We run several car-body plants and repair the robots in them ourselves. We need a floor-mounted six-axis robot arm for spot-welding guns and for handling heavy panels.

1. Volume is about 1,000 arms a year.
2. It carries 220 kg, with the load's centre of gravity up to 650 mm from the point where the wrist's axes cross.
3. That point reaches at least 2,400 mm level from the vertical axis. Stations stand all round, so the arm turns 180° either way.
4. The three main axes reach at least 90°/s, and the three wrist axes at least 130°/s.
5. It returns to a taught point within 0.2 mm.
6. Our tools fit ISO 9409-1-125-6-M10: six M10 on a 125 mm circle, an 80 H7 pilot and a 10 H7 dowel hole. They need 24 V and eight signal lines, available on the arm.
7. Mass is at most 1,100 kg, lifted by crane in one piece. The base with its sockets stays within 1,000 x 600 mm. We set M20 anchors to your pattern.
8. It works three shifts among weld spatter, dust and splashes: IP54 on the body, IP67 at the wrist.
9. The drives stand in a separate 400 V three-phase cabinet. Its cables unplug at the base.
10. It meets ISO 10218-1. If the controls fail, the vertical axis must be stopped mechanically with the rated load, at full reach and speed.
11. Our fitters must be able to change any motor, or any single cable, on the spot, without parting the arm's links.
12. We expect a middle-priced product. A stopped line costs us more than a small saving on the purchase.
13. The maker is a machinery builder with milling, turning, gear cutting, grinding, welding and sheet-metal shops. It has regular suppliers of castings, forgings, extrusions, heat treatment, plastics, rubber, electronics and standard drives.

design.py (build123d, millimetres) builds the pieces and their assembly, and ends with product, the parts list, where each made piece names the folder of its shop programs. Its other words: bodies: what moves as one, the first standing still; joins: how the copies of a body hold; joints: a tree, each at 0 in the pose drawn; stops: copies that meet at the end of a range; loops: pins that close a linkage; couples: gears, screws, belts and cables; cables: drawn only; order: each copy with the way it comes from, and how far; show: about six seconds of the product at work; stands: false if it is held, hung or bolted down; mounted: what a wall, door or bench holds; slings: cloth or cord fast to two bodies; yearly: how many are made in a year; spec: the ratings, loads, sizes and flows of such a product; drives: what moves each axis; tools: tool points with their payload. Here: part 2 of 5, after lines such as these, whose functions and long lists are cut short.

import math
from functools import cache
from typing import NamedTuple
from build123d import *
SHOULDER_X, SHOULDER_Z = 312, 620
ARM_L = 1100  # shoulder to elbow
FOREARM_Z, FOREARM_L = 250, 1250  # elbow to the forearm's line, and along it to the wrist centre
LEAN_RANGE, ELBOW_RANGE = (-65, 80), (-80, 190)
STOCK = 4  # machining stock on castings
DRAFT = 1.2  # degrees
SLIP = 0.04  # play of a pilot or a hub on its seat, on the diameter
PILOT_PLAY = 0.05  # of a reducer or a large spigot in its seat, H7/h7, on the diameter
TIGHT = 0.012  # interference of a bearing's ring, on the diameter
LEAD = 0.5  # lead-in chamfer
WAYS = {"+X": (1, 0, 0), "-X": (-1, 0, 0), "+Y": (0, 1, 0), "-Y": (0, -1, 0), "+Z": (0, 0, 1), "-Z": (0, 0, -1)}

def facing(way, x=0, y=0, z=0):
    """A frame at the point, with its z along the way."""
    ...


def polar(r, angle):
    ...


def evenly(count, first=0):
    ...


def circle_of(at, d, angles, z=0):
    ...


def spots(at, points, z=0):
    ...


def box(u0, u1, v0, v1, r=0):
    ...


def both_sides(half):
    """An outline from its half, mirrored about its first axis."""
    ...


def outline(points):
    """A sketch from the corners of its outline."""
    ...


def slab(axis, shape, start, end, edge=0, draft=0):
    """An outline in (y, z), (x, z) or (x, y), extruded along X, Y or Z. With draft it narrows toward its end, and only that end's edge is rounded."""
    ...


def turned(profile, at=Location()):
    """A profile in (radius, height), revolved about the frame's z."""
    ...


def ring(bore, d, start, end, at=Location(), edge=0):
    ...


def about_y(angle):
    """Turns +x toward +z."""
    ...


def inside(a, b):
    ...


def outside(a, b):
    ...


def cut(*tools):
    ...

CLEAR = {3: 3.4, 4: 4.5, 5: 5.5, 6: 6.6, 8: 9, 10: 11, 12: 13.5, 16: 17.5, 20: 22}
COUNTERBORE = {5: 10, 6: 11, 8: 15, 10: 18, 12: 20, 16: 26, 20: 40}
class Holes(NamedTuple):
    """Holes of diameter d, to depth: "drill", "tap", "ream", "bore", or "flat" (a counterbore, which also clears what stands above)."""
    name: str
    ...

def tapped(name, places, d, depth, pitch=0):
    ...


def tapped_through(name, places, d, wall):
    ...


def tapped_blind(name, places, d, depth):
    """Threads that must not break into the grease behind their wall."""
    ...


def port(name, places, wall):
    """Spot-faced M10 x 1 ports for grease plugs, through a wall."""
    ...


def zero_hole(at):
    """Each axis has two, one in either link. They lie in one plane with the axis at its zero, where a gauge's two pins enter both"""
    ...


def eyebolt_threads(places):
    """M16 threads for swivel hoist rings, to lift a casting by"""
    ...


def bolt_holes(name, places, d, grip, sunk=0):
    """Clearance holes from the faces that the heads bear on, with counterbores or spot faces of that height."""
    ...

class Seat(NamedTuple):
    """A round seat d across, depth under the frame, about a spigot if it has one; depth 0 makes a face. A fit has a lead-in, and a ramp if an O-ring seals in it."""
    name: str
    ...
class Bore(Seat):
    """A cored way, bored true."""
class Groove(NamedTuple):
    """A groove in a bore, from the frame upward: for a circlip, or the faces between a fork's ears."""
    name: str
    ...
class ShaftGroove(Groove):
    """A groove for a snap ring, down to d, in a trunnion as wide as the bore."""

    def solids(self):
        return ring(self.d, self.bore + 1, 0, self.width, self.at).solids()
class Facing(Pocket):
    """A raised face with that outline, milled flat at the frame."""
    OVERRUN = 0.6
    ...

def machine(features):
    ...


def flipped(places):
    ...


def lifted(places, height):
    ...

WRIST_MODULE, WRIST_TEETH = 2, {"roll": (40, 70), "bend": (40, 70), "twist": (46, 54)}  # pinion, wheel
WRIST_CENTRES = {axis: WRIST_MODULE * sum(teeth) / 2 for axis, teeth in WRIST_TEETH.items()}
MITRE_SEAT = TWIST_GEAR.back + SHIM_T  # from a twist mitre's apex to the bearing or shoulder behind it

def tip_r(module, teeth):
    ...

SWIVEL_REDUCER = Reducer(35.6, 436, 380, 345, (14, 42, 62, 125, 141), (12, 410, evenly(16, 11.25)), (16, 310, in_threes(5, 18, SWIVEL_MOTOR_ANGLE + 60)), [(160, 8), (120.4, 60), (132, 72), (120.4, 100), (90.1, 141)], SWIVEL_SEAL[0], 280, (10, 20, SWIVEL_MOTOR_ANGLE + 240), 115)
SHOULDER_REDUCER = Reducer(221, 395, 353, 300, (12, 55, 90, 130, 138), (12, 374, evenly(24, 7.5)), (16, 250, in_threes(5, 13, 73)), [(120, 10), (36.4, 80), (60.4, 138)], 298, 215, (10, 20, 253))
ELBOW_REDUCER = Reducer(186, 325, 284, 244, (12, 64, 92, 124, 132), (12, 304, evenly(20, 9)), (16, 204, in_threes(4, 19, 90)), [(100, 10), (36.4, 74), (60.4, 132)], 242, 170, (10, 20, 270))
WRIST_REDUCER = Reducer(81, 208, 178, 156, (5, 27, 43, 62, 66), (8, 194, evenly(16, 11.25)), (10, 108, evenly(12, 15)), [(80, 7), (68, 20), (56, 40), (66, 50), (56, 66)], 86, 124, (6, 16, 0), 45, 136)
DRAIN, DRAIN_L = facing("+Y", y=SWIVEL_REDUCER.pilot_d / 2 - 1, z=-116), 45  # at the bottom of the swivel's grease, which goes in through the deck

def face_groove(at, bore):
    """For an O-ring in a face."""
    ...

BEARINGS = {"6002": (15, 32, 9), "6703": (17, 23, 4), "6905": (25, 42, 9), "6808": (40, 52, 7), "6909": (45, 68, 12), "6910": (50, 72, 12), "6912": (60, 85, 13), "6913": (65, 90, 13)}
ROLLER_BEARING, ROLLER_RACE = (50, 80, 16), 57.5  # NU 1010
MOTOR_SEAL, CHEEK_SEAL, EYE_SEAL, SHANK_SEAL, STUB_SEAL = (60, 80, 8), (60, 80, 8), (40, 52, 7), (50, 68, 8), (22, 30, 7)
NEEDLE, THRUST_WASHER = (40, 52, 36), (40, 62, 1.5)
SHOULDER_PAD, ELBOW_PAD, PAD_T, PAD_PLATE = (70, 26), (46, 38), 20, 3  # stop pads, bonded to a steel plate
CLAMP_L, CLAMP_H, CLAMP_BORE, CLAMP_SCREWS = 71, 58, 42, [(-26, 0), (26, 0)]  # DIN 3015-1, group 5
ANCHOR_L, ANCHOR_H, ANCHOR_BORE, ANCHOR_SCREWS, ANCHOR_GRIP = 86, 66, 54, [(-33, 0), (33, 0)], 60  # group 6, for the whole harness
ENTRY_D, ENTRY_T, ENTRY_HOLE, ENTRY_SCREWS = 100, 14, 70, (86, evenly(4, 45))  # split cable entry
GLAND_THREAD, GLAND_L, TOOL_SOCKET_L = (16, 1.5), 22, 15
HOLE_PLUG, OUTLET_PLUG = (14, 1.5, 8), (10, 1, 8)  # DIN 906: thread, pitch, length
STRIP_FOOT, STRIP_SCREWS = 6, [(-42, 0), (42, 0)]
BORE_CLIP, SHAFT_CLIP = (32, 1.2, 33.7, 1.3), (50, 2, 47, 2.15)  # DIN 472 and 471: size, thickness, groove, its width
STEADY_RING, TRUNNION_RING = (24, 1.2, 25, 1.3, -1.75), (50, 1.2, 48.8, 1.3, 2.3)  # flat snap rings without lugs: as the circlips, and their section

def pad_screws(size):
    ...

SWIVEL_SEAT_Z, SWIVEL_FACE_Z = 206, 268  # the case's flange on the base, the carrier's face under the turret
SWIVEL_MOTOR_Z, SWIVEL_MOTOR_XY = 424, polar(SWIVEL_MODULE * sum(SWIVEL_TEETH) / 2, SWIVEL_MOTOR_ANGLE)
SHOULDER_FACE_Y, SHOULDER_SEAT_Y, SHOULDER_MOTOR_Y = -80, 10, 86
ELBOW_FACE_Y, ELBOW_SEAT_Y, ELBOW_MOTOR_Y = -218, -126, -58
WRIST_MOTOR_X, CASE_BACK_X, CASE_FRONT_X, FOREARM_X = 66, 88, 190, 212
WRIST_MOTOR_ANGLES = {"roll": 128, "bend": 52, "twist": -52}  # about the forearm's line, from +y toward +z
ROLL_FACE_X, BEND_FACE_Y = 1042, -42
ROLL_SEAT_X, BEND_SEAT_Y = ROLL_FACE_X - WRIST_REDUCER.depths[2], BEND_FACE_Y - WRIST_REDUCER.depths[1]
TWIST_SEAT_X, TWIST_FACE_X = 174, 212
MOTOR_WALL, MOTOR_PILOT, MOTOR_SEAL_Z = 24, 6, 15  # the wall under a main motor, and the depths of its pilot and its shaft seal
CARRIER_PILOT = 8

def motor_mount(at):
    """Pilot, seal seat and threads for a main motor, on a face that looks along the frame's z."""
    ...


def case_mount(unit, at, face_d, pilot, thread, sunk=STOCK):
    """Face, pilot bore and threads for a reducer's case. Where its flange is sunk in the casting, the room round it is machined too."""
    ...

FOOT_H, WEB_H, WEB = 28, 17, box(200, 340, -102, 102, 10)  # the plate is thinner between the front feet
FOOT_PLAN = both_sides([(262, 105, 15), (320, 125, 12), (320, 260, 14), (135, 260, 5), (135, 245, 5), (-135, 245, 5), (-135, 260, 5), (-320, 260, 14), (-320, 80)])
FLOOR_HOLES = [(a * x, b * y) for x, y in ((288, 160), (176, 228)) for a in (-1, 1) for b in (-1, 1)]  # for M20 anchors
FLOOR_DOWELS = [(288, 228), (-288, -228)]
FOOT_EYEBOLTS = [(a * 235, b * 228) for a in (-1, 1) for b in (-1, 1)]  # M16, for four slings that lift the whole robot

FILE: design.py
DRUM = [(0, -STOCK), (238, -STOCK), (235, 102, 12), (221, 168, 12), (220, SWIVEL_SEAT_Z + STOCK), (0, SWIVEL_SEAT_Z + STOCK)]
DRUM_ROOM = [(0, -30), (220, -30), (219, 94, 130), (206, 150, 12), (186, 170, 6), (186, 240), (0, 240)]
SIDE_PAD, SIDE_PAD_H = box(-122, 122, 175, 262, 6), 135
SIDE_PAD_ROOM = box(-104, 104, 150, 244, 12)
BOX_X, BOX_H, NECK_H, REAR_STOCK = -540, 215, 155, 5.9
BOX_PLAN = both_sides([(-335, 125, 8), (-410, 202, 10), (BOX_X - REAR_STOCK, 202)])
NECK_PLAN = both_sides([(-190, 102), (-312, 102, 20), (-350, 140)])
BOX_ROOM = both_sides([(-349, 118, 12), (-416, 186, 14), (BOX_X + 14, 186, 8)])
BOX_FLOOR, BOX_WALL = 12, 12
BOX_WINDOW = box(-168, 168, 30, 185, 15)
TUNNEL = box(-86, 86, BOX_FLOOR, NECK_H - 19, 16)
ANCHOR_AT = Pos(-380, 0, BOX_FLOOR) * Rot(0, 0, 90)  # it keeps the harness's twist from the sockets
ANCHOR_PAD = box(-398, -362, -46, 46, 5)
KEY_HOLES = spots(ANCHOR_AT, ANCHOR_SCREWS, BOX_H - BOX_FLOOR)  # plugged; a driver reaches the anchor's screws through them
EARTH_PAD, EARTH_PAD_H = box(BOX_X - 4, BOX_X + 36, -214, -190, 5), 62
REAR = facing("-X", BOX_X)  # y to the left, and z downward
EARTH_SCREW = REAR * Pos(-201, -44)
BOND_SCREW = facing("-X", BOX_ROOM[0][0], 0, 146)  # inside the box, for the earth lead from the power socket
PLATE_SCREWS = [(side * y, -z) for y, z in ((177, 44), (177, 171), (60, 21), (60, 193)) for side in (-1, 1)]
GUIDE_Z, GUIDE_H, GUIDE_END = 160, 52, 163
GUIDE = both_sides([(-225, GUIDE_END, 6), (-284, GUIDE_END, 6), (-324, 126, 6)])
GUIDE_PAD, GUIDE_RIB = box(-322, -230, -96, 96, 10), box(-265, -243, -131, 131, 8)  # the rib carries the slider to the end of a crash
GUIDE_FACE = box(-322, -230, -134, 134, 10)
GUIDE_SCREWS, GUIDE_GRIP = [(-294, y) for y in (-75, -25, 25, 75)], 35
GUIDE_DOWELS, GUIDE_DOWEL = [(GUIDE_SCREWS[0][0], y) for y in (-50, 50)], (16, 35)  # captive in blind holes, they take the blow in shear


@cache
def base_skin():
    with BuildPart() as base:
        add(slab("Z", FOOT_PLAN, -STOCK, FOOT_H, 4, DRAFT))
        cut(slab("Z", WEB, FOOT_H + 1, WEB_H, 3, 3))
        add(turned(DRUM))
        pad = slab("Z", SIDE_PAD, -STOCK, SIDE_PAD_H, 4, DRAFT)
        add([pad, Rot(0, 0, 180) * pad])
        add(slab("Z", NECK_PLAN, -STOCK, NECK_H, 3, DRAFT))
        add(slab("Z", GUIDE_PAD, NECK_H - 1, GUIDE_Z + STOCK, 0, DRAFT))
        add(slab("Z", GUIDE_RIB, -STOCK, GUIDE_Z + STOCK, 0, DRAFT))
        add(slab("Z", BOX_PLAN, -STOCK, BOX_H, 3, DRAFT))
        add(slab("Z", EARTH_PAD, -STOCK, EARTH_PAD_H, 3, DRAFT))
    return base.part


@cache
def base_room():
    with BuildPart() as room:
        add(turned(DRUM_ROOM))
        pad = slab("Z", SIDE_PAD_ROOM, FOOT_H - 6, SIDE_PAD_H - 16, 10)
        add([pad, Rot(0, 0, 180) * pad])
        add(slab("X", TUNNEL, -380, -150))
        add(slab("Z", BOX_ROOM, BOX_FLOOR - 1, BOX_H - BOX_WALL, 6))
        add(slab("X", BOX_WINDOW, BOX_X - 30, BOX_X + 30))
        cut(slab("Z", ANCHOR_PAD, 0, BOX_FLOOR))
    return room.part


def base_casting():
    return outside(base_skin(), base_room())


def base_features():
    under, guide = facing("-Z"), Pos(0, 0, GUIDE_Z)
    return [Facing("underside", under, box(BOX_X - 10, 322, -264, 264)),
            Holes("anchor holes", spots(under, FLOOR_HOLES), CLEAR[20], FOOT_H + 1), Holes("floor dowels", spots(under, FLOOR_DOWELS), 16, FOOT_H + 1, "ream"),
            tapped_through("harness screws", flipped(spots(ANCHOR_AT, ANCHOR_SCREWS, -BOX_FLOOR)), 6, BOX_FLOOR), tapped("key holes", KEY_HOLES, HOLE_PLUG[0], BOX_WALL + 4, HOLE_PLUG[1]),
            tapped_through("eyebolts", spots(under, FOOT_EYEBOLTS), 16, FOOT_H),
            *case_mount(SWIVEL_REDUCER, Pos(0, 0, SWIVEL_SEAT_Z), 444, 48, 23),
            Facing("stop pad", guide, GUIDE_FACE), tapped_through("stop screws", spots(guide, GUIDE_SCREWS), 16, 26), Holes("stop dowels", spots(guide, GUIDE_DOWELS), GUIDE_DOWEL[0], GUIDE_DOWEL[1] / 2 + LEAD, "bore"),
            Holes("anchor seats", spots(Pos(0, 0, FOOT_H - 2), FLOOR_HOLES), COUNTERBORE[20], 0, "flat", 3),
            Facing("rear face", REAR, box(-216, 204, -BOX_H - 1, 1), above=REAR_STOCK + 1), tapped("plate screws", spots(REAR, PLATE_SCREWS), 6, 16), tapped("earth screw", [EARTH_SCREW], 8, 16),
            tapped("bond screw", [BOND_SCREW], 6, 12), Holes("drain way", [Pos(0, 0, SWIVEL_FACE_Z) * DRAIN * Pos(0, 0, 39)], 18, 34), zero_hole(facing("+Y", y=220.5, z=188))]


def make_base():
    with BuildPart() as base:
        add(base_casting())
        machine(base_features())
    return base.part


# ---------------------------------------------------------------- turret
SHOULDER = facing("+Y", SHOULDER_X, 0, SHOULDER_Z)
TURRET_Z, DECK_Z, CEILING_Z = 241, 352, 332
SLEEVE_D, SLEEVE_BORE, SLEEVE_Z, SLEEVE_SEAT_Z = 90, 80, (SWIVEL_FACE_Z - SWIVEL_REDUCER.depths[4], 346), 322
TURRET_DISC = [(0, TURRET_Z), (255, TURRET_Z, 4), (255, 290, 6), (205, 290, 8), (205, 327, 5), (193, 327, 4), (191, DECK_Z, 8), (0, DECK_Z)]
TURRET_ROOM = [(0, 230), (238, 230), (236, 268, 10), (193, 268, 4), (187, SWIVEL_FACE_Z - CARRIER_PILOT - STOCK), (168.5, SWIVEL_FACE_Z - CARRIER_PILOT - STOCK), (168.5, SWIVEL_FACE_Z - STOCK), (138, SWIVEL_FACE_Z - STOCK),
               (136, CEILING_Z, 10), (64, CEILING_Z, 5), (58, SLEEVE_SEAT_Z - STOCK), (41, SLEEVE_SEAT_Z - STOCK), (41, 360), (0, 360)]
MOTOR_NECK = [(0, 280), (52, 280, 8), (56, 370, 30), (84, SWIVEL_MOTOR_Z - 20), (0, SWIVEL_MOTOR_Z - 20)]
MOTOR_PAD, PINION_WELL = box(-94, 94, -94, 94, 16), (72, 280)
SHOULDER_HOUSING = [(0, -20), (210, -20, 3), (210, 66, 100), (201, 106, 8), (0, 106)]
SHOULDER_ROOM = [(0, -30), (196, -30), (196, SHOULDER_SEAT_Y - STOCK), (172.5, SHOULDER_SEAT_Y - STOCK), (172.5, SHOULDER_MOTOR_Y - MOTOR_WALL, 6), (36, SHOULDER_MOTOR_Y - MOTOR_WALL), (36, 120), (0, 120)]
MOTOR_RECESS = [(0, SHOULDER_MOTOR_Y + STOCK), (160, SHOULDER_MOTOR_Y + STOCK, 6), (174, 110), (0, 110)]
SUPPORT_X, SUPPORT_Y, SUPPORT_WALL = 104, (-18, 98), 18
SUPPORT = [(SUPPORT_X, 300), (SUPPORT_X, 600), (480, 545), (502, 482, 12), (452, 416, 30), (322, 296, 10), (262, 270), (200, 270)]
SUPPORT_PANEL, SUPPORT_PANEL_DEPTH = [(490, 482, 5), (444, 422, 20), (396, 378, 5), (396, 470), (470, 530)], 4  # sunk in its front web, on the arm's side
REAR_WALL_X, SUPPORT_FLOOR_Z = 128, 318  # inside the support
SUPPORT_ROOMS = ([(REAR_WALL_X, 366, 16), (REAR_WALL_X, 484, 22), (190, 424, 16), (162, 366, 16)],  # the rib between them stands on the carrier's ring
                 [(194, SUPPORT_FLOOR_Z, 10), (194, 362, 20), (220, 406, 16), (312, 396, 80), (410, 412, 6), (316, SUPPORT_FLOOR_Z, 60)])
BUTTRESS = [(80, 340), (140, 340), (140, 362, 10), (90, 560), (80, 560)]  # y, z: the rear wall spreads onto the deck on the motor's side
CHIN_POCKET = box(186, 222, -84, 20, 12)  # from below
CHIN_Z, CHIN_LAND = (284, 371), 8  # the land keeps its top edge blunt
CHIN = ([(168, -176), (236, -96), (300, 40), (168, 40)], [(262, -136), (440, -108), (425, 90), (262, 90)])
CHIN_ROOM = ([(232, -66), (268, -56), (290, 30), (232, 30)], [(266, -90), (380, -80), (372, 30), (266, 30)])  # it stops short, so that a riser under the chin feeds the stop's block
SHOULDER_LUG = [(150, 100), (196, 128, 6), (170, 166, 10), (102, 172, 6), (80, 150)]  # about the shoulder axis
BALANCER_Y, FORK_GAP, EAR_T = -190, 66, 27
EAR_Y = BALANCER_Y - FORK_GAP / 2 - EAR_T  # the outer face of both forks
EYE_W, EYE_PLAY = 60, 0.4  # an eye runs between two thrust washers, on faced bosses of the ears
FOOT_PIN, PIN_D, PIN_L = (-152, 412), 40, 120
CLEVIS_PLATE, CLEVIS_PLATE_Z = [(-206, EAR_Y - 3, 10), (186, EAR_Y - 3, 8), (186, -110), (-206, -110, 10)], (259, 291)
CLEVIS_EAR = [(-200, 280), (-200, 462, 10), (-102, 466, 12), (-90, 385, 150), (-48, 312, 70), (30, 288), (30, 280)]
CLEVIS_BLOCK = box(-236, -190, 378, 428, 6)
CLEVIS_PADS = [(box(110, 180, 262, 288, 3), 4), (box(-196, -140, 264, 290, 3), 9)]  # on the plate's edge: outline, height
KEEPER_AT, KEEPER, KEEPER_T, KEEPER_SCREWS = facing("-Y", FOOT_PIN[0], EAR_Y, FOOT_PIN[1]), box(-12, 12, -45, 45, 4), 7.94, [(0, -33), (0, 33)]
KEEPER_PAD = box(-27, 27, -47, 47, 10)
BRACE_FOOT, BRACE_ANGLE, BRACE_T = (-112, -142), 32, 18
BRACE = [(0, 300), (0, 432, 10), (240, 544, 60), (262, 600), (262, 300)]  # its top sweeps up into the housing
GUSSET, GUSSET_Y = [(-104, 340), (-104, 374, 10), (120, 466, 10), (140, 340)], (-102, -84)
DOG, DOG_Z = box(225, 268, -22, 22, 4), (218, 282)  # it meets the sliding stop
# Where a cell needs less swivel, further dogs are screwed under the skirt, each in three of these seats, which take its bushes in shear (ISO 10218-1, 5.12)
DOG_ANGLES, DOG_BOSS, DOG_SEAT = evenly(24, 7.5)[2:-2], box(218, 246, -16, 16, 6), (22, 5)
DOG_SEATS = flipped(circle_of(Location(), 472, DOG_ANGLES, TURRET_Z))
BOLT_WAYS = circle_of(Pos(0, 0, 327), SWIVEL_REDUCER.case_bolts[1], (56.25, 191.25))  # the turret is turned to bring one over each of the reducer's case bolts
TURRET_EYEBOLTS = [Pos(-165, 0, DECK_Z), Pos(SHOULDER_X + 135, 62, SHOULDER_Z + 170)]
STOP_HALF, OVERRUN = 22, 1  # half the width of a stop's block; degrees from the end of travel to its pad
SHOULDER_STOP, SHOULDER_STOP_Y = box(SHOULDER_X - STOP_HALF, SHOULDER_X + STOP_HALF, 350, 401, 2), (-133, -59)
SHOULDER_BUFFERS = [Plane((SHOULDER_X + side * STOP_HALF, -96, 387), x_dir=WAYS["+Z"], z_dir=(side, 0, 0)).location for side in (1, -1)]
TURRET_CLAMP = facing("-X", SUPPORT_X, 48, 540)
DECK_PORTS = spots(Pos(0, 0, DECK_Z - 2), [(-116, -10), (-72, -42)])
SHOULDER_PORTS = circle_of(SHOULDER, 256, (90, 270), SHOULDER_MOTOR_Y - 2)


def fork_bosses(at):
    """On the inner faces of a fork's ears; the frame lies on its outer face."""
    return [ring(0, THRUST_WASHER[1], face - STOCK, face + STOCK, at) for face in (-EAR_T, -EAR_T - FORK_GAP)]


def fork_faces(at):
    gap = EYE_W + 2 * THRUST_WASHER[2] + EYE_PLAY
    return Groove("fork faces", at * Pos(0, 0, -EAR_T - (FORK_GAP + gap) / 2), THRUST_WASHER[1] + 3, gap, PIN_D)


def pad_holes(places, size, height=0):
    return [hole for at in places for hole in spots(at, pad_screws(size), height)]


def faceted(plans, heights):
    with BuildPart() as part:
        loft([Plane.XY.offset(z) * outline(plan) for plan, z in zip(plans, heights)], ruled=True)
    return part.part


@cache
def turret_casting():
    motor, shoulder = Pos(*SWIVEL_MOTOR_XY), Pos(SHOULDER_X, 0, SHOULDER_Z)
    with BuildPart() as turret:
        add(turned(TURRET_DISC))
        add(turned(SHOULDER_HOUSING, SHOULDER))
        add(outside(slab("Y", SUPPORT, *SUPPORT_Y, 5), slab("Y", SUPPORT_PANEL, SUPPORT_Y[0] - 1, SUPPORT_Y[0] + SUPPORT_PANEL_DEPTH)))
        add(slab("X", BUTTRESS, SUPPORT_X, REAR_WALL_X, 5))
        add(faceted([*CHIN, CHIN[1]], (CHIN_Z[0], CHIN_Z[1] - CHIN_LAND, CHIN_Z[1])))
        add(shoulder * slab("Y", SHOULDER_LUG, -12, 96, 4))
        add(turned(MOTOR_NECK, motor))
        add(motor * slab("Z", MOTOR_PAD, SWIVEL_MOTOR_Z - MOTOR_WALL, SWIVEL_MOTOR_Z + STOCK, 3))
        add(slab("Z", CLEVIS_PLATE, *CLEVIS_PLATE_Z, 4))
        for y in (EAR_Y, BALANCER_Y + FORK_GAP / 2):
            add(slab("Y", CLEVIS_EAR, y + (y == EAR_Y), y + EAR_T, 3))
        add(KEEPER_AT * slab("Z", KEEPER_PAD, -5, 3))
        add(fork_bosses(KEEPER_AT))
        add([slab("Y", pad, EAR_Y + 6, EAR_Y - 3 - height, 2, 3) for pad, height in CLEVIS_PADS])
        add(slab("Y", CLEVIS_BLOCK, EAR_Y + 4, EAR_Y + EAR_T - 6, 3))
        add(Pos(*BRACE_FOOT) * Rot(0, 0, BRACE_ANGLE) * slab("Y", BRACE, -BRACE_T / 2, BRACE_T / 2, 4))
        add(slab("Y", GUSSET, *GUSSET_Y, 4))
        add(slab("Y", SHOULDER_STOP, *SHOULDER_STOP_Y))
        cut(turned(TURRET_ROOM))
        add(slab("Z", DOG, *DOG_Z, 3))
        add([Rot(0, 0, angle) * slab("Z", DOG_BOSS, TURRET_Z, DOG_Z[1]) for angle in DOG_ANGLES])
        cut(slab("Z", CHIN_POCKET, SWIVEL_FACE_Z - 20, 300, 5))
        cut(ring(0, PINION_WELL[0], PINION_WELL[1], SWIVEL_MOTOR_Z + 10, motor, 3))
        cut(turned(SHOULDER_ROOM, SHOULDER))
        cut(turned(MOTOR_RECESS, SHOULDER))
        cut(*(slab("Y", room, SUPPORT_Y[0] + SUPPORT_WALL, SUPPORT_Y[1] + 10) for room in SUPPORT_ROOMS))
        cut(faceted(CHIN_ROOM, (SUPPORT_FLOOR_Z, CHIN_Z[1] - SUPPORT_WALL)))
    return turret.part


def turret_features():
    rim, carrier, sleeve = (facing("-Z", z=z) for z in (SWIVEL_FACE_Z - CARRIER_PILOT, SWIVEL_FACE_Z, SLEEVE_SEAT_Z))
    top, side = Pos(*SWIVEL_MOTOR_XY, SWIVEL_MOTOR_Z), SHOULDER * Pos(0, 0, SHOULDER_MOTOR_Y)
    return [Seat("pilot rim", rim, 376), Seat("carrier seat", rim, SWIVEL_REDUCER.carrier_d, CARRIER_PILOT, fit=True, above=1),
            tapped("carrier bolts", flipped(SWIVEL_REDUCER.carrier_holes(Pos(0, 0, SWIVEL_FACE_Z))), 16, 29), SWIVEL_REDUCER.dowel_slot(Pos(0, 0, SWIVEL_FACE_Z)),
            Seat("sleeve boss", sleeve, 126), Seat("sleeve seat", sleeve, SLEEVE_D, SLEEVE_Z[1] - SLEEVE_SEAT_Z, fit=True, above=1, sealed=True),
            Holes("dog seats", DOG_SEATS, *DOG_SEAT, "flat"), tapped_blind("dog screws", lifted(DOG_SEATS, -DOG_SEAT[1]), 16, 26),
            Holes("bolt ways", BOLT_WAYS, 22, 62), eyebolt_threads(TURRET_EYEBOLTS), zero_hole(facing("+Y", y=255, z=278)), zero_hole(facing("+X", SHOULDER_X + 210, 48, SHOULDER_Z)),
            Facing("motor pad", top, MOTOR_PAD), *motor_mount(top), *port("grease ports", DECK_PORTS, 22),
            *case_mount(SHOULDER_REDUCER, facing("-Y", SHOULDER_X, SHOULDER_SEAT_Y, SHOULDER_Z), 399, 43, 23, 30),
            Facing("keeper pad", KEEPER_AT, KEEPER_PAD), Holes("pin bore", [KEEPER_AT], PIN_D, PIN_L + 1, "bore"), fork_faces(KEEPER_AT), tapped("keeper screws", spots(KEEPER_AT, KEEPER_SCREWS), 8, 15),
            Seat("motor face", side, 290), *motor_mount(side), *port("grease ports", SHOULDER_PORTS, MOTOR_WALL + 1),
            tapped("pad screws", pad_holes(SHOULDER_BUFFERS, SHOULDER_PAD), 5, 11), tapped("clamp screws", spots(TURRET_CLAMP, ANCHOR_SCREWS), 6, 14)]


def make_turret():
    with BuildPart() as turret:
        add(turret_casting())
        machine(turret_features())
    return turret.part


# ---------------------------------------------------------------- lower arm: z runs from the shoulder to the elbow
HUB_R, HUB_Y, HUB_FLOOR_Y, HUB_GRIP = 215, (-135, -25), -115, 18
BOSS_R, BOSS_Y, BOSS_FLOOR_Y, BOSS_GRIP = 171, (-312, -172), -250, 15
HUB_FACE, BOSS_FACE = facing("-Y", y=SHOULDER_FACE_Y), facing("-Y", 0, ELBOW_FACE_Y, ARM_L)  # where the two carriers lie
ARM_FRONT = [(HUB_R, 170, 900), (BOSS_R, 470, 1500)]  # x, z, radius
ARM_REAR = [(-71, 220), (-71, 300, 500)]  # x and radius of the waist, then x, z, radius
BOSS_WRAP, HUB_WRAP = 40, 66  # degrees that the rear edge runs on round each end
ARM_OUTER = [(-244, 430, 1200), (BOSS_Y[0], 850, 900)]  # y, z, radius
ARM_INNER = [(HUB_Y[1], 300, 450), (-136, 635, 900), (BOSS_Y[1], 890, 500)]
ARM_WALL, ARM_EDGES = 11, (9, 6)
ARM_ROOM = [(-60, 285, 15), (120, 215, 60), (196, 215, 15), (BOSS_R - ARM_WALL, 470, 1500), (BOSS_R - ARM_WALL, 975, 12), (70, 925, 180), (-60, 915, 15)]
EAR_ROOMS = [(box(134, 198, 116, 250, 12), -219, -174), ([(197, 112, 4), (197, 249), (135, 249), (135, 178, 10), (170, 145, 60)], -180, -38)]  # outline, from and to y
PANEL = [(-24, 280), (142, 280), (114, 480, 400), (112, 945), (40, 915, 170), (-32, 915), (-14, 800, 250)]
PANEL_DEPTH, PANEL_X, PANEL_FADE_Z = 12, 44, 290
PANEL_ROUNDS_Z, PANEL_ROUND_D, PANEL_OBLONG = (392, 780), 70, box(PANEL_X - 32, PANEL_X + 32, 525, 675, 31)
PANEL_PADS = [box(x - 11, x + 11, z - 28, z + 28, 4) for x in (PANEL_X - 40, PANEL_X + 38) for z in (486, 862)]
CRANK_PIN, EAR_R = (165, 38), 65
CAP_AT, CAP_D, CAP_T, CAP_SCREWS = facing("-Y", CRANK_PIN[0], EAR_Y, CRANK_PIN[1]), 96, 16, (70, evenly(3, 90))
ARCH = [(-260, 330), (-48, 262), (40, 228, 260), (112, 186, 70), (120, 100), (260, 100), (260, -260), (-260, -260)]
EAR = [(CRANK_PIN[0] - 50, 40), (126, 140), (205, 140), (212, 40)]
HUB_POCKET = [(0, -160), (202, -160), (200, HUB_FLOOR_Y - 2, 8), (183, HUB_FLOOR_Y - 2), (183, HUB_FLOOR_Y), (85, HUB_FLOOR_Y), (84, HUB_FLOOR_Y + 4, 2), (0, HUB_FLOOR_Y + 4)]
HUB_ROOM = [(0, -92), (96, -92, 6), (102, SHOULDER_FACE_Y + STOCK), (146, SHOULDER_FACE_Y + STOCK), (146, SHOULDER_FACE_Y + CARRIER_PILOT + STOCK), (162, SHOULDER_FACE_Y + CARRIER_PILOT + STOCK), (166, -96, 6), (200, -96, 10), (201, 0), (0, 0)]
BOSS_POCKET = [(0, -330), (159, -330), (157, BOSS_FLOOR_Y - 2, 8), (143, BOSS_FLOOR_Y - 2), (143, BOSS_FLOOR_Y), (63, BOSS_FLOOR_Y), (62, BOSS_FLOOR_Y + 6, 3), (0, BOSS_FLOOR_Y + 6)]
BOSS_ROOM = [(0, -228), (76, -228, 5), (81, ELBOW_FACE_Y + STOCK), (118, ELBOW_FACE_Y + STOCK), (118, ELBOW_FACE_Y + CARRIER_PILOT + STOCK), (131, ELBOW_FACE_Y + CARRIER_PILOT + STOCK), (134, -232, 6), (156, -232, 8), (158, -160), (0, -160)]
HUB_STUDS, BOSS_STUDS, STUD_D = (-66, -116, 156), (48, 120, 172), 24  # angles from +x toward +z
ARM_PORTS, PORT_BOSS_D = [facing("-Y", -16, HUB_FLOOR_Y - 4, -80), *(facing("-Y", x, BOSS_FLOOR_Y - 4, ARM_L + z) for x, z in ((-56, 19), (8, -60)))], 26
FLOORS = facing("-Y", y=HUB_FLOOR_Y), facing("-Y", 0, BOSS_FLOOR_Y, ARM_L)  # each has a flat ring that covers the bolts
FLOOR_COVERS, FLOOR_COVER_T = ((170, 364), (126, 284)), 1.9
FLOOR_SCREWS = (330, (133, 268, 330)), (204, evenly(3, 30))
LUG_FACE = STOP_HALF + PAD_T  # a lug is drawn as it lies on its pad, with the stop straight under the axis
HUB_LUG, HUB_LUG_Y = [(LUG_FACE, -200), (LUG_FACE, -241, 3), (64, -236, 10), (108, -176)], (-132, -60)
FORK_BRIDGE, FORK_BRIDGE_D, FORK_BRIDGE_Y = (230, 56), 36, (-240, -110)
FORK_RIB, FORK_RIB_X = [(-154, -6), (-154, -28, 6), (-133, -64, 4), (-110, -64), (-110, -6)], (190, 204)  # y, z
BOSS_PAD, BOSS_PAD_Y = box(BOSS_R - 9, BOSS_R + 6, ARM_L - 32, ARM_L + 22, 3), (-208, -182)
BOSS_TAB, BOSS_TAB_ANGLE = box(BOSS_R - 9, BOSS_R + 14, -16, 16, 3), 72
ELBOW_STOP = [(y, ARM_L - r, radius) for y, r, radius in ((-184, 177, 0), (-121, 177, 2), (-121, 216, 2), (-143, 216, 4), (-164, 280, 0), (-184, 280, 0))]
ELBOW_BUFFERS = [Plane((side * STOP_HALF, -144, ARM_L - 196), x_dir=WAYS["+Z"], z_dir=(side, 0, 0)).location for side in (1, -1)]
HOIST_THREADS = [Pos(0, 0, ARM_L) * about_y(angle) * facing("-Y", BOSS_R - 15, BOSS_Y[0] - 3) for angle in BOSS_STUDS[:2]]  # M12
ENTRIES, ENTRY_BOSS_D = [facing("+Y", 30, -29, 350), facing("+Y", 30, -101, 590)], 104  # the harness enters and leaves the inner wall, below the sweep of the wrist's motors


def stop_lug(shape, side, turn, span):
    """The lug that meets one side of a stop once its link is turned back so far."""
    return about_y(turn) * slab("Y", [(side * x, *rest) for x, *rest in shape], *span, 2)


def arm_plan():
    """The arm from the side: hub, front edge, boss, rear edge."""
    top = ARM_L + BOSS_R
    boss = [(BOSS_R, top, BOSS_R), (-BOSS_R, top, BOSS_R), (-BOSS_R, ARM_L - BOSS_R * math.tan(math.radians(BOSS_WRAP / 2)), BOSS_R)]
    hub = [polar(HUB_R, 180 - HUB_WRAP), (-HUB_R, HUB_R * math.tan(math.radians(HUB_WRAP / 2)), HUB_R), (-HUB_R, -HUB_R, HUB_R), (HUB_R, -HUB_R, HUB_R)]
    waist = (ARM_REAR[0][0], boss[2][1] - (BOSS_R + ARM_REAR[0][0]) / math.tan(math.radians(BOSS_WRAP)), ARM_REAR[0][1])
    return [*ARM_FRONT, *boss, waist, ARM_REAR[1], *hub]


def arm_sweep(outer=0, inner=0, fade=False):
    """The arm's S-curve from the front, as a wide slab, with its faces moved inward. A fading face comes out at the foot of the panel."""
    top, bottom = ARM_L + 2 * BOSS_R, -2 * HUB_R
    out = [(y + outer, z, r) for y, z, r in ARM_OUTER]
    back = [(y - inner, z, r) for y, z, r in ARM_INNER]
    foot = [(ARM_OUTER[0][0] - 10, PANEL_FADE_Z - 50), (out[0][0], PANEL_FADE_Z + 35, 60)] if fade else [(out[0][0], bottom)]
    return slab("X", [*foot, *out, (out[-1][0], top), (back[-1][0], top), *back[::-1], (back[0][0], bottom)], -2 * HUB_R, 2 * HUB_R)


def arm_skin():
    hub, boss = facing("+Y"), facing("+Y", z=ARM_L)
    with BuildPart() as arm:
        add(slab("Y", arm_plan(), BOSS_Y[0] - 10, 0))
        add(arm_sweep(), mode=Mode.INTERSECT)
        cut(slab("Y", ARCH, BOSS_Y[0], HUB_Y[0]))
        for y, r in zip(BOSS_Y, ARM_EDGES):  # each rounding runs on along the whole face
            fillet([edge for edge in arm.edges().filter_by(GeomType.CIRCLE) if abs((edge @ 0.5).Y - y) < 1], r)
        cut(turned(HUB_POCKET, hub))
        add(ring(0, 2 * EAR_R, -EAR_T, 3, CAP_AT, 5))
        add(slab("Y", EAR, EAR_Y + 1, EAR_Y + EAR_T - 1))
        add(ring(0, 2 * EAR_R - 24, EAR_Y - HUB_FLOOR_Y - 10, -EAR_T - FORK_GAP, CAP_AT, 5))
        add(fork_bosses(CAP_AT))
        add(ring(0, FORK_BRIDGE_D, *FORK_BRIDGE_Y, facing("+Y", FORK_BRIDGE[0], 0, FORK_BRIDGE[1]), 4))
        add(slab("X", FORK_RIB, *FORK_RIB_X))
        cut(turned(BOSS_POCKET, boss))
        add(slab("Y", BOSS_PAD, *BOSS_PAD_Y, 2))
        add(Pos(0, 0, ARM_L) * about_y(BOSS_TAB_ANGLE) * slab("Y", BOSS_TAB, *BOSS_PAD_Y, 2))
        add([ring(0, STUD_D, HUB_Y[0] - 3, HUB_FLOOR_Y + 10, about_y(angle) * facing("+Y", HUB_R - 19), 4) for angle in HUB_STUDS])
        add([ring(0, STUD_D, BOSS_Y[0] - 3, BOSS_FLOOR_Y + 10, Pos(0, 0, ARM_L) * about_y(angle) * facing("+Y", BOSS_R - 15), 4) for angle in BOSS_STUDS])
        add([ring(0, PORT_BOSS_D, -16, 2, at, 2) for at in ARM_PORTS])
        cut(outside(slab("Y", PANEL, BOSS_Y[0] - 10, HUB_Y[0]), arm_sweep(PANEL_DEPTH, fade=True)))
        recesses = [slab("Y", PANEL_OBLONG, BOSS_Y[0], HUB_Y[0]), *(ring(0, PANEL_ROUND_D, BOSS_Y[0], HUB_Y[0], facing("+Y", PANEL_X, 0, z)) for z in PANEL_ROUNDS_Z)]
        cut(outside(recesses, arm_sweep(PANEL_DEPTH + 5)))
        add(inside([slab("Y", pad, BOSS_Y[0], HUB_Y[0]) for pad in PANEL_PADS], outside(arm_sweep(1), arm_sweep(PANEL_DEPTH + 3, -5))))
        add([stop_lug(HUB_LUG, side, end + side * OVERRUN, HUB_LUG_Y) for side, end in zip((-1, 1), LEAN_RANGE)])
        add(slab("X", ELBOW_STOP, -STOP_HALF, STOP_HALF))
        add([ring(0, ENTRY_BOSS_D, -42, 3, at) for at in ENTRIES])
    return arm.part


def arm_room():
    with BuildPart() as room:
        add(slab("Y", ARM_ROOM, BOSS_Y[0], 0))
        add(arm_sweep(PANEL_DEPTH + ARM_WALL + 2, ARM_WALL + 1), mode=Mode.INTERSECT)
        add([slab("Y", *pocket) for pocket in EAR_ROOMS])
        add([ring(0, ENTRY_HOLE, -70, 5, at) for at in ENTRIES])
    return room.part


@cache
def arm_casting():
    with BuildPart() as arm:
        add(arm_skin())
        cut(arm_room())
        cut(turned(HUB_ROOM, facing("+Y")), turned(BOSS_ROOM, facing("+Y", z=ARM_L)))
    return arm.part


def entry_screws(height=0):
    return [hole for at in ENTRIES for hole in circle_of(at, *ENTRY_SCREWS, height)]


def arm_features():
    features = []
    for unit, face, grip, ports, floor, screws in zip((SHOULDER_REDUCER, ELBOW_REDUCER), (HUB_FACE, BOSS_FACE), (HUB_GRIP, BOSS_GRIP), (ARM_PORTS[:1], ARM_PORTS[1:]), FLOORS, FLOOR_SCREWS):
        rim = face * Rot(180, 0, 0) * Pos(0, 0, CARRIER_PILOT)
        features += [Seat("pilot rim", rim, unit.carrier_d + 28), Seat("carrier seat", rim, unit.carrier_d, CARRIER_PILOT, fit=True, above=1), unit.dowel_slot(face),
                     *bolt_holes("carrier bolts", unit.carrier_holes(face, grip), 16, grip, 18), *port("grease ports", ports, 32), tapped("cover screws", circle_of(floor, *screws), 4, 8)]
    return [*features, Seat("cap seat", CAP_AT, CAP_D + 2), Holes("pin bore", [CAP_AT], PIN_D, PIN_L + 1, "bore"), fork_faces(CAP_AT), tapped("cap screws", circle_of(CAP_AT, *CAP_SCREWS), 6, 13),
            zero_hole(facing("+X", HUB_R, -42, 0)), zero_hole(facing("-X", -BOSS_R, -192, ARM_L)), tapped("hoist threads", HOIST_THREADS, 12, 22),
            tapped("pad screws", pad_holes(ELBOW_BUFFERS, ELBOW_PAD), 5, 11), *(Seat("entry face", at, ENTRY_BOSS_D + 4) for at in ENTRIES), tapped("entry screws", entry_screws(), 5, 8)]


def make_lower_arm():
    with BuildPart() as arm:
        add(arm_casting())
        machine(arm_features())
    return arm.part

# ---------------------------------------------------------------- elbow housing: the origin is on the elbow's axis
FOREARM_LINE = facing("+X", z=FOREARM_Z)
ELBOW_RING = [(0, -168), (173, -168, 3), (173, -100, 6), (160, -98, 5), (158, ELBOW_MOTOR_Y - 2, 8), (0, ELBOW_MOTOR_Y - 2)]
ELBOW_ROOM = [(0, -180), (161, -180), (161, ELBOW_SEAT_Y - STOCK), (138, ELBOW_SEAT_Y - STOCK), (138, ELBOW_MOTOR_Y - MOTOR_WALL, 6), (36, ELBOW_MOTOR_Y - MOTOR_WALL), (36, -40), (0, -40)]
ELBOW_MOTOR_PAD = both_sides([(90, 90, 14), (-90, 90, 14), (-90, 17, 10), (-164, 17, 10)])  # with a tongue for the cable clamp
ELBOW_CLAMP = facing("+Y", -127, ELBOW_MOTOR_Y, 0)
ELBOW_PORTS = [facing("+Y", side * 66, ELBOW_MOTOR_Y - 4, -side * 106) for side in (1, -1)]
GEAR_CASE = [(-125, 394, 26), (125, 394, 26), (125, 106, 26), (-56, 106, 20), (-125, 205, 80)]  # y, z
PLATE_PAD = [(-123, 392, 24), (123, 392, 24), (123, 108, 24), (-30, 108, 14), (-42, 168, 20), (-100, 192, 20), (-123, 222, 24)]
WHEEL_ROOM_R, PINION_ROOM, GEAR_ROOM_X = 79, 5, 168  # the second is the room round a pinion's tips
CASE_SCREWS, CASE_DOWELS = [(0, 367), (104, 256), (-104, 256), (-13, 128), (-84, 204)], [(-110, 236), (110, 236)]  # y, z
FOREARM_BOSS = [(0, 170), (113, 170), (112, FOREARM_X + STOCK, 3), (0, FOREARM_X + STOCK)]
FOREARM_BOLTS, FOREARM_GRIP, FOREARM_SPIGOT, FOREARM_RING = (134, evenly(12, 15)), 30, (100, 8), 170  # from inside the gear case
FOREARM_DOWEL = Pos(FOREARM_BOLTS[0] / 2, 0, FOREARM_X)
CASE_PADS = [(box(CASE_BACK_X + 4, 176, 232, 332, 6), -133), ([(CASE_BACK_X + 2, 216), (182, 216, 6), (182, 140, 6), (130, 140, 12), (112, 112), (CASE_BACK_X + 2, 112)], -128)]  # the lower one runs into the ring
CASE_WEB, CASE_WEB_Y = [(CASE_BACK_X + 2, 170), (186, 170), (186, 100), (112, 100), (112, 84), (CASE_BACK_X + 2, 100)], (-94, -50)  # takes the forearm's moment from the gear case into the ring
BOX_LUG = box(178, 202, -40, -28, 3)
CASE_POCKET = [(-112, 153, 6), (-112, 190, 6), (-48, 164, 4), (-48, 153, 4)]  # y, z
JUNCTION_X, JUNCTION = (108, 262), box(-95, 95, -50, 124, 6)
JUNCTION_ROOM = [(120, -52, 10), (120, 84, 10), (246, 84, 6), (246, -84, 6), (186, -84, 10), (176, -52, 10)]  # x, y
JUNCTION_LOFT = box(126, 176, -46, 8, 10)
JUNCTION_WINDOW = box(-70, 70, -25, 92, 14)
JUNCTION_FACE, JUNCTION_SCREWS = facing("+X", JUNCTION_X[1]), [(y, z) for y in (-83, 83) for z in (-38, 112)]
GLAND_AT, STRIP_AT, TOOL_SOCKET_AT = facing("+Y", 165, 93, 35), facing("+X", 120, 16, 55), facing("+Y", 218, 93, 35)  # the tool cable comes in, and the tool is plugged on
ELBOW_LUG, ELBOW_LUG_Y = [(LUG_FACE, -150), (LUG_FACE, -214, 3), (62, -208, 8), (96, -128)], (-166, -118)
WHEEL_BEARINGS_X = {"6913": 171, "6912": 213}  # the roll wheel's, in the housing and in the forearm's spigot


def gear_room():
    with BuildSketch() as flat:
        with Locations((0, FOREARM_Z)):
            Circle(WHEEL_ROOM_R)
            for axis, angle in WRIST_MOTOR_ANGLES.items():
                with Locations(polar(WRIST_CENTRES[axis], angle)):
                    Circle(tip_r(WRIST_MODULE, WRIST_TEETH[axis][0]) + PINION_ROOM)
        fillet([corner for corner in flat.vertices() if abs(math.dist((corner.X, corner.Y), (0, FOREARM_Z)) - WHEEL_ROOM_R) < 0.01 and abs(corner.Y - FOREARM_Z) > 1], 8)
    return flat.sketch


@cache
def elbow_casting():
    with BuildPart() as elbow:
        add(slab("X", GEAR_CASE, CASE_BACK_X + 2, CASE_FRONT_X))
        fillet(elbow.faces().sort_by(Axis.X)[-1].edges(), 12)
        add(slab("X", PLATE_PAD, CASE_BACK_X - STOCK, CASE_BACK_X + 4))
        add(turned(ELBOW_RING, facing("+Y")))
        add(slab("Y", ELBOW_MOTOR_PAD, ELBOW_MOTOR_Y - MOTOR_WALL + 2, ELBOW_MOTOR_Y + STOCK))
        add(turned(FOREARM_BOSS, FOREARM_LINE))
        add(slab("X", JUNCTION, JUNCTION_X[0], JUNCTION_X[1] + STOCK, 3))
        add([slab("Y", pad, y, -84, 4) for pad, y in CASE_PADS])
        add(slab("Y", CASE_WEB, *CASE_WEB_Y))
        add(slab("Y", BOX_LUG, -90, -100, 2, 3))
        add([stop_lug(ELBOW_LUG, side, side * OVERRUN - end, ELBOW_LUG_Y) for side, end in zip((1, -1), ELBOW_RANGE)])
        cut(turned(ELBOW_ROOM, facing("+Y")))
        cut(slab("X", gear_room(), CASE_BACK_X - 12, GEAR_ROOM_X, 3), slab("X", CASE_POCKET, CASE_BACK_X - 12, GEAR_ROOM_X))
        cut(ring(0, BEARINGS["6913"][1] - 2 * STOCK, GEAR_ROOM_X - 10, FOREARM_X + 10, FOREARM_LINE))
        cut(slab("Z", JUNCTION_ROOM, -39, 98, 4), slab("Z", JUNCTION_LOFT, 80, 143, 5), slab("X", JUNCTION_WINDOW, 240, 280))
    return elbow.part


def forearm_bolts():
    return flipped(circle_of(FOREARM_LINE, *FOREARM_BOLTS, FOREARM_X - FOREARM_GRIP))


def case_spots(points, x):
    return [facing("-X", x, y, z) for y, z in points]


def elbow_features():
    motor, front, floor = facing("+Y", y=ELBOW_MOTOR_Y), FOREARM_LINE * Pos(0, 0, FOREARM_X), facing("-X", GEAR_ROOM_X + 2, 0, FOREARM_Z)
    return [*case_mount(ELBOW_REDUCER, facing("-Y", y=ELBOW_SEAT_Y), 329, 35, 20, 42),
            Facing("motor pad", motor, ELBOW_MOTOR_PAD), *motor_mount(motor), tapped("clamp screws", spots(ELBOW_CLAMP, CLAMP_SCREWS), 6, 14), *port("grease ports", ELBOW_PORTS, MOTOR_WALL),
            Facing("plate pad", facing("-X", CASE_BACK_X), [(y, -z, r) for y, z, r in PLATE_PAD]),
            Seat("bearing mouth", floor, 100, above=3), Seat("bearing seat", floor, BEARINGS["6913"][1] + TIGHT, WHEEL_BEARINGS_X["6913"] + BEARINGS["6913"][2] - GEAR_ROOM_X - 2, fit=True, above=1),
            *bolt_holes("forearm bolts", forearm_bolts(), 12, FOREARM_GRIP + STOCK, 18),
            tapped("plate screws", case_spots(CASE_SCREWS, CASE_BACK_X), 10, 21), Holes("plate dowels", case_spots(CASE_DOWELS, CASE_BACK_X), 8, 12, "ream"),
            Seat("forearm face", front, 230), Seat("forearm pilot", front, FOREARM_SPIGOT[0], FOREARM_SPIGOT[1] + 1, fit=True, above=1), face_groove(front, FOREARM_RING),
            Seat("bearing way", front * Pos(0, 0, -FOREARM_SPIGOT[1] - 1), BEARINGS["6912"][1] + 1, 20, above=1), Holes("forearm dowel", [FOREARM_LINE * FOREARM_DOWEL], 8, 10, "ream"),
            eyebolt_threads([Pos(145, 0, GEAR_CASE[0][1])]), zero_hole(facing("-X", -173, -112, 0)),
            Facing("junction face", JUNCTION_FACE, JUNCTION), tapped("lid screws", spots(JUNCTION_FACE, JUNCTION_SCREWS), 5, 9),
            Holes("gland faces", [GLAND_AT, TOOL_SOCKET_AT], 26, 0, "flat", 3), tapped("glands", [GLAND_AT, TOOL_SOCKET_AT], GLAND_THREAD[0], 13, GLAND_THREAD[1]), tapped("strip screws", spots(STRIP_AT, STRIP_SCREWS), 4, 7.5)]


def make_elbow_housing():
    with BuildPart() as elbow:
        add(elbow_casting())
        machine(elbow_features())
    return elbow.part


# ---------------------------------------------------------------- forearm: z along its line, measured from the elbow; y is up
FOREARM_FLANGE_T, FOREARM_NOSE_X = 22, FOREARM_X - FOREARM_SPIGOT[1]
COLLAR_R = 105
FOREARM_SKIN = [(0, FOREARM_NOSE_X - 11), (105, FOREARM_X - STOCK), (105, FOREARM_X + FOREARM_FLANGE_T, 4), (76, FOREARM_X + FOREARM_FLANGE_T + 2, 16),
                (62, 922, 14), (82, 926, 6), (84, 954, 12), (COLLAR_R, 958, 6), (COLLAR_R, ROLL_SEAT_X + STOCK), (0, ROLL_SEAT_X + STOCK + 6)]  # it is moulded lying down, so its end faces are cones
FOREARM_ROOM = [(0, 126), (39, 130), (39, 236, 20), (62, 290, 60), (54, 700, 400), (40, 890, 200), (40, 940, 40), (52, 969, 12), (85, 974, 4), (85, 1090), (0, 1096)]  # the core, with its prints: the wall grows from 12 to 22 toward the collar
FOREARM_LUGS_X, FOREARM_LUG, FOREARM_LUG_H = (405, 612), box(-20, 20, -15, 15, 6), 98
ZERO_PAD, FLANGE_TAB = box(-12, 12, 936, 981, 3), box(-14, 14, FOREARM_X + 3, FOREARM_X + FOREARM_FLANGE_T - 3, 3)


@cache
def forearm_skin():
    with BuildPart() as forearm:
        add(turned(FOREARM_SKIN))
        add([Pos(0, 0, x) * slab("Y", FOREARM_LUG, 58, FOREARM_LUG_H + STOCK, 0, 3) for x in FOREARM_LUGS_X])
        add(slab("X", ZERO_PAD, -78, -COLLAR_R - 2, 2, 3))
        add(slab("Y", FLANGE_TAB, -100, -113, 2, 3))
    return forearm.part


def forearm_casting():
    return outside(forearm_skin(), turned(FOREARM_ROOM))


def forearm_features():
    nose, lugs = facing("-Z", z=FOREARM_NOSE_X), [facing("+Y", 0, FOREARM_LUG_H, x) for x in FOREARM_LUGS_X]
    return [Seat("spigot end", nose, 160, above=STOCK + 2), Seat("rear flange", nose, 214, FOREARM_SPIGOT[1], FOREARM_SPIGOT[0] - PILOT_PLAY, True),
            tapped("flange bolts", flipped(circle_of(Pos(0, 0, FOREARM_X), *FOREARM_BOLTS)), 12, 33), Holes("flange dowel", flipped([FOREARM_DOWEL]), 8, 11, "ream"),
            Seat("bearing seat", nose, BEARINGS["6912"][1] + TIGHT, WHEEL_BEARINGS_X["6912"] + BEARINGS["6912"][2] + 1 - FOREARM_NOSE_X, fit=True, above=1), zero_hole(facing("-X", -COLLAR_R - 2, 0, 962)),
            *case_mount(WRIST_REDUCER, Pos(0, 0, ROLL_SEAT_X), 2 * COLLAR_R + 4, 21, 21, STOCK + 1),
            *(Facing("lug", lug, FOREARM_LUG) for lug in lugs), tapped("accessory threads", lugs, 10, 18)]


def make_forearm():
    with BuildPart() as forearm:
        add(forearm_casting())
        machine(forearm_features())
    return forearm.part


# ---------------------------------------------------------------- wrist body: the origin is the wrist centre
WRIST_BACK_X = ROLL_FACE_X - FOREARM_L
WRIST_STOCK, WRIST_SPIGOT = 3, (80, 6)
WRIST_HEAD_R, WRIST_SIDE_Y = 68, 42
WRIST_CORE_D, MITRE_WAY_D, MITRE_ROOM_D = 64, 68, 70
MITRE_CHAMBER_D, MITRE_CHAMBER_X = 72, (-70, -22)  # cored wide, past the end of the bored way
WRIST_NECK = [(0, WRIST_BACK_X - 16), (70, WRIST_BACK_X - WRIST_STOCK), (72, WRIST_BACK_X + 1.5), (80, WRIST_BACK_X + 2, 3), (80, WRIST_BACK_X + 16, 3), (69, WRIST_BACK_X + 17, 3),
              (68, WRIST_BACK_X + 29, 4), (46, WRIST_BACK_X + 31, 6), (45, -30), (0, -30)]
WRIST_FLAT = [(-230, -100), (-165, -100), (-165, -46, 20), (-130, -WRIST_SIDE_Y + 1, 100), (0, -WRIST_SIDE_Y + 1), (0, 100), (-230, 100)]  # x, y: clears the bend ring
WRIST_MARK = box(WRIST_BACK_X + 4, WRIST_BACK_X + 26, -12, 12, 3)
PINION_BEARINGS_X = (-102, WRIST_BACK_X - WRIST_REDUCER.core[0][1])  # the roll's carrier clamps the rear one, over a spacer that is faced to suit
TRUNNION_BEARING_Y, TRUNNION_END_Y = 56, 75
TRUNNION_RING_AT = facing("+Y", y=TRUNNION_BEARING_Y + ROLLER_BEARING[2])
WRIST_BOSSES = [(WRIST_SPIGOT[0] / 2, BEND_FACE_Y - WRIST_SPIGOT[1]), (CHEEK_SEAL[0] / 2, TRUNNION_BEARING_Y), (ROLLER_BEARING[0] / 2, TRUNNION_END_Y)]  # radius and end of the spigot, the seal's land and the trunnion
CROSS_BEARINGS_Y, CROSS_SHOULDER = (MITRE_SEAT, 62), (28, 30)  # and the diameter and y of the shoulder under them
WRIST_PORT, HEAD_PORT = facing("+Y", -78, 43), facing("+Y", 156, 88)  # grease goes in at these, and out through the bend and twist reducers, or through the side case from one to the other
BEND_BOLTS = [angle for angle in WRIST_REDUCER.carrier_bolts[2] if abs(angle - 180) > 20]  # none over the pinion's bore


def drafted_boss(r, end):
    """It stands on the parting, along y."""
    return turned([(0, 0), (r + abs(end) * math.tan(math.radians(DRAFT)), 0), (r, end), (0, end)], facing("+Y"))


@cache
def wrist_skin():
    with BuildPart() as wrist:
        add(turned(WRIST_NECK, facing("+X")))
        add(slab("Z", WRIST_FLAT, -100, 100), mode=Mode.INTERSECT)
        add(slab("Y", WRIST_MARK, -62, -84, 2, 3))
        add(turned([(0, BEND_FACE_Y - WRIST_STOCK), (WRIST_HEAD_R - 1, BEND_FACE_Y - WRIST_STOCK, 3), (WRIST_HEAD_R, 0), (WRIST_HEAD_R - 1, WRIST_SIDE_Y, 3), (0, WRIST_SIDE_Y)], facing("+Y")))
        add([drafted_boss(r + WRIST_STOCK, end + math.copysign(WRIST_STOCK, end)) for r, end in WRIST_BOSSES])
    return wrist.part


def wrist_room():
    """Its core, with the two prints."""
    with BuildPart() as room:
        add(turned([(0, WRIST_BACK_X - 52), (WRIST_CORE_D / 2, WRIST_BACK_X - 49), (WRIST_CORE_D / 2, MITRE_CHAMBER_X[0] - 4), *((MITRE_CHAMBER_D / 2, x, 3) for x in MITRE_CHAMBER_X), (0, MITRE_CHAMBER_X[1])], facing("+X")))
        add(turned([(0, -80), (WRIST_CORE_D / 2 - 1, -80), (WRIST_CORE_D / 2 + 1, -40), (WRIST_CORE_D / 2 + 1, CROSS_SHOULDER[1], 3), (0, CROSS_SHOULDER[1])], facing("+Y")))
    return room.part


def wrist_casting():
    return outside(wrist_skin(), wrist_room())


def cross_shaft_seat(at):
    """Bore, shoulder and circlip groove for a cross shaft's two bearings; the frame lies at the bore's mouth."""
    depth = lambda y: TRUNNION_END_Y - y
    return [Holes("shaft way", [at], CROSS_SHOULDER[0], depth(CROSS_SHOULDER[1]) + 1, "flat"), Seat("bearing seat", at, BORE_CLIP[0], depth(CROSS_BEARINGS_Y[0]), fit=True, above=1),
            Groove("circlip groove", at * Pos(0, 0, -depth(CROSS_BEARINGS_Y[1] + BEARINGS["6002"][2])), *BORE_CLIP[2:])]


def wrist_features():
    back, side, end = facing("-X", WRIST_BACK_X - WRIST_SPIGOT[1]), facing("-Y", y=BEND_FACE_Y - WRIST_SPIGOT[1]), facing("+Y", y=TRUNNION_END_Y)
    bolts = lambda at, angles: circle_of(at, WRIST_REDUCER.carrier_bolts[1], angles, -WRIST_SPIGOT[1])
    return [Seat("spigot end", back, 90, above=6), Seat("roll face", back, 146, WRIST_SPIGOT[1], WRIST_SPIGOT[0] - SLIP, True),
            Bore("mitre way", back, MITRE_WAY_D, MITRE_CHAMBER_X[0] - back.position.X, above=1), Seat("pinion bearings", back, BEARINGS["6910"][1], PINION_BEARINGS_X[0] + BEARINGS["6910"][2] - back.position.X, fit=True, above=1),
            tapped("roll bolts", bolts(back, WRIST_REDUCER.carrier_bolts[2]), 10, 18), WRIST_REDUCER.dowel_slot(facing("+X", WRIST_BACK_X)),
            Seat("spigot end", side, 90), Seat("bend face", side, 140, WRIST_SPIGOT[1], WRIST_SPIGOT[0] - SLIP, True), Seat("mitre room", side, MITRE_ROOM_D, 30, above=1),
            tapped("bend bolts", bolts(side, BEND_BOLTS), 10, 18), WRIST_REDUCER.dowel_slot(facing("+Y", y=BEND_FACE_Y)),
            Seat("trunnion end", end, 60), Seat("trunnion", end, 92, TRUNNION_END_Y - TRUNNION_BEARING_Y, ROLLER_BEARING[0] + TIGHT, True),
            ShaftGroove("snap ring groove", TRUNNION_RING_AT, *TRUNNION_RING[2:4], TRUNNION_RING[0]),
            Seat("seal land", facing("+Y", y=TRUNNION_BEARING_Y), 102, TRUNNION_BEARING_Y - WRIST_SIDE_Y - 1, CHEEK_SEAL[0], True, 1), *cross_shaft_seat(end), *port("grease port", [WRIST_PORT], 12),
            zero_hole(facing("-Y", WRIST_BACK_X + 15, -84)), zero_hole(Pos(0, 0, WRIST_HEAD_R))]


def make_wrist_body():
    with BuildPart() as wrist:
        add(wrist_casting())
        machine(wrist_features())
    return wrist.part


# ---------------------------------------------------------------- bend housing, with its side case and covers
COVER_R, COVER_Y, COVER_RIM, COVER_RISE = 106, BEND_SEAT_Y - WRIST_REDUCER.flange_t(), 17, 21
BEND_PARTING, BEND_RING_R, BEND_RING_Y = -50, 110, -46
BEND_RING = [(0, BEND_RING_Y), (BEND_RING_R, BEND_RING_Y, 4), (BEND_RING_R - 1, BEND_SEAT_Y - WRIST_STOCK), (0, BEND_SEAT_Y - WRIST_STOCK)]
BEND_RING_ROOM = [(0, -120), (BEND_RING_R, -120), (BEND_RING_R - 1, BEND_SEAT_Y - WRIST_STOCK), (86.5, BEND_SEAT_Y - WRIST_STOCK), (86, BEND_PARTING), (86.2, BEND_RING_Y), (0, BEND_RING_Y)]
HEAD_SIDE = both_sides([(190, 100), (143, 100), (131, 53, 8), (103, 50, 22), (71, 8, 6)])  # x, z
HEAD = both_sides([(90, 87, 50), (-90, 91, 40)])  # y, z; it is widest at the parting
HEAD_FRONT = [(60, -100), (TWIST_SEAT_X + WRIST_STOCK + 1, -100), (TWIST_SEAT_X + WRIST_STOCK + 3, BEND_PARTING), (TWIST_SEAT_X + WRIST_STOCK, 100), (60, 100)]  # x, y
HEAD_ROOM = [(0, 96), (28, 96, 8), (28, 140, 6), (50, 146, 4), (50, 153, 2), (70, 153), (70, 190), (0, 190)]
HEAD_MARK = box(146, 172, -12, 12, 3)
CHEEK_Y, CHEEK_END_X, CHEEK_T, LID_T = 46, 140, 55, 3.04
